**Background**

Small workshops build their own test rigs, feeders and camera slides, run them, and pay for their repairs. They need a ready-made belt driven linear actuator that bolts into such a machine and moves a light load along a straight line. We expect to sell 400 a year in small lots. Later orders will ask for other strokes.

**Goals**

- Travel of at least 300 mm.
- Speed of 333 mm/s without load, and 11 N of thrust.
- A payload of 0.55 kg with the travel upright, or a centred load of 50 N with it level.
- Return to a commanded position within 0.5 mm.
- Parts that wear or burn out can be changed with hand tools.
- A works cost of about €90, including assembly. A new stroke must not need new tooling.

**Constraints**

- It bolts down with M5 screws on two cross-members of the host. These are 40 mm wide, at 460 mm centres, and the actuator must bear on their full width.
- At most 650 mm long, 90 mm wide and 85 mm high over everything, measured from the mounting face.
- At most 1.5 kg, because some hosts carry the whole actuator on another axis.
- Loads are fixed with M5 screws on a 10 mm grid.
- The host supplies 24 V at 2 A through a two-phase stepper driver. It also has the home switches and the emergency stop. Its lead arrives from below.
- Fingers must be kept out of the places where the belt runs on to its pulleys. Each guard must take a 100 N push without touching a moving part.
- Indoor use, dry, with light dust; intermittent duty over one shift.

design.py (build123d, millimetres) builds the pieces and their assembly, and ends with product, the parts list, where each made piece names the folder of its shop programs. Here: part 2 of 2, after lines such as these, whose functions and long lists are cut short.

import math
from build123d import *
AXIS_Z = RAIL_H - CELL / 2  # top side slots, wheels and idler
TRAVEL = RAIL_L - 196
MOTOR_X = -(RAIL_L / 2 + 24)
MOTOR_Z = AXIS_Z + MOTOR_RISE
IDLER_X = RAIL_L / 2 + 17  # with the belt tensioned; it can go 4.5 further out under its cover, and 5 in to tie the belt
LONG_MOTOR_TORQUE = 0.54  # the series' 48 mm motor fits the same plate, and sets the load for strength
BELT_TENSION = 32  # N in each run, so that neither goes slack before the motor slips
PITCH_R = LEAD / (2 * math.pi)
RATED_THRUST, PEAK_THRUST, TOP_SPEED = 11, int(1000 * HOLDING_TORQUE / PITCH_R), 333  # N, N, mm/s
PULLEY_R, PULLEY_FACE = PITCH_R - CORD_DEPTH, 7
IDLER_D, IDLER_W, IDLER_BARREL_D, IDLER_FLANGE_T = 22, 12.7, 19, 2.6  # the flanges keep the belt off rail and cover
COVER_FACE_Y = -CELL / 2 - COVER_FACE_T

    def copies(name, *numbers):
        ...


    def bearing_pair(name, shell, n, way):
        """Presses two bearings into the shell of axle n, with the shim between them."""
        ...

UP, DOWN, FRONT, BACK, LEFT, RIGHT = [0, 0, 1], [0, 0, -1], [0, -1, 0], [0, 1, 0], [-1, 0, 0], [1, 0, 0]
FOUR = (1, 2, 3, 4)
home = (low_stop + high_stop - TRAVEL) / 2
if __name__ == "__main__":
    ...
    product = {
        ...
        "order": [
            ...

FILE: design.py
            {"put": ["@drive"], "from": BACK, "travel": 30},
            {"put": copies("Plate screw", 1, 2), "from": BACK, "travel": 15},
            {"group": "idler end", "steps": [
                {"put": ["Axle screw-5"]},
                {"put": ["Shim-10"], "from": BACK, "travel": 35},
                bearing_pair("idler", "Idler pulley-1", 5, FRONT),
                {"put": ["@idler"], "from": BACK, "travel": 35},
                {"put": ["Shim-11"], "from": BACK, "travel": 25},
                {"put": ["Idler spacer-1"], "from": BACK, "travel": 25},
                {"put": ["Idler plate-1"], "from": BACK, "travel": 20},
                {"put": ["Lock nut-5"], "from": BACK, "travel": 15}]},
            {"put": ["@idler end"], "from": BACK, "travel": 30},
            # These two stay loose until the belt is tied and the plate pulled out
            {"put": copies("Plate screw", 3, 4), "from": BACK, "travel": 15},
            {"put": ["Belt-1", *copies("Belt end", 1, 2)], "in_place": "threaded"},
            {"put": copies("Cable tie", *FOUR), "in_place": "tied"},
            {"put": copies("Buffer", 1, 2), "from": BACK, "travel": 20},
            {"put": copies("Cover washer", 3, 4), "from": BACK, "travel": 25},
            {"put": copies("Cover screw", 3, 4), "from": BACK, "travel": 25},
            {"put": ["Drive cover-1", "Idler cover-1"], "from": FRONT, "travel": 35},
            {"put": copies("Cover washer", 1, 2), "from": FRONT, "travel": 15},
            {"put": copies("Cover screw", 1, 2), "from": FRONT, "travel": 15},
        ],
        "show": [
            {"move": {"carriage": home}, "seconds": 1.2},
            {"move": {"carriage": home + TRAVEL}, "seconds": 2},
            {"move": {"carriage": home + TRAVEL / 4}, "seconds": 1.6},
            {"move": {"carriage": 0}, "seconds": 1},
        ],
        "carries": [{"on": ["Carriage plate-1"], "newtons": 50}],
        "stands": False,
        "mounted": ["Rail-1"],  # bolted down by its free slots
        "spec": {"grams": 1200, "volts": 24, "mates": [["Motor plate-1", "NEMA 17"], ["Carriage plate-1", "M5"]],
                 "loads": [{"joint": "carriage", "newtons": round(1000 * LONG_MOTOR_TORQUE / PITCH_R)},
                           *[{"on": f"{end} cover-1", "newtons": 100, "way": BACK, "at": [x, COVER_FACE_Y, z]} for end, x, z in (("Drive", MOTOR_X, MOTOR_Z), ("Idler", IDLER_X, AXIS_Z))],
                           {"on": "Idler pulley-1", "newtons": 2 * (BELT_TENSION + PEAK_THRUST), "way": LEFT, "at": [IDLER_X + IDLER_BARREL_D / 2, 0, AXIS_Z]},
                           {"on": "Drive pulley-1", "newtons": 2 * BELT_TENSION + PEAK_THRUST, "way": RIGHT, "at": [MOTOR_X - PULLEY_R, 0, MOTOR_Z]}]},
    }
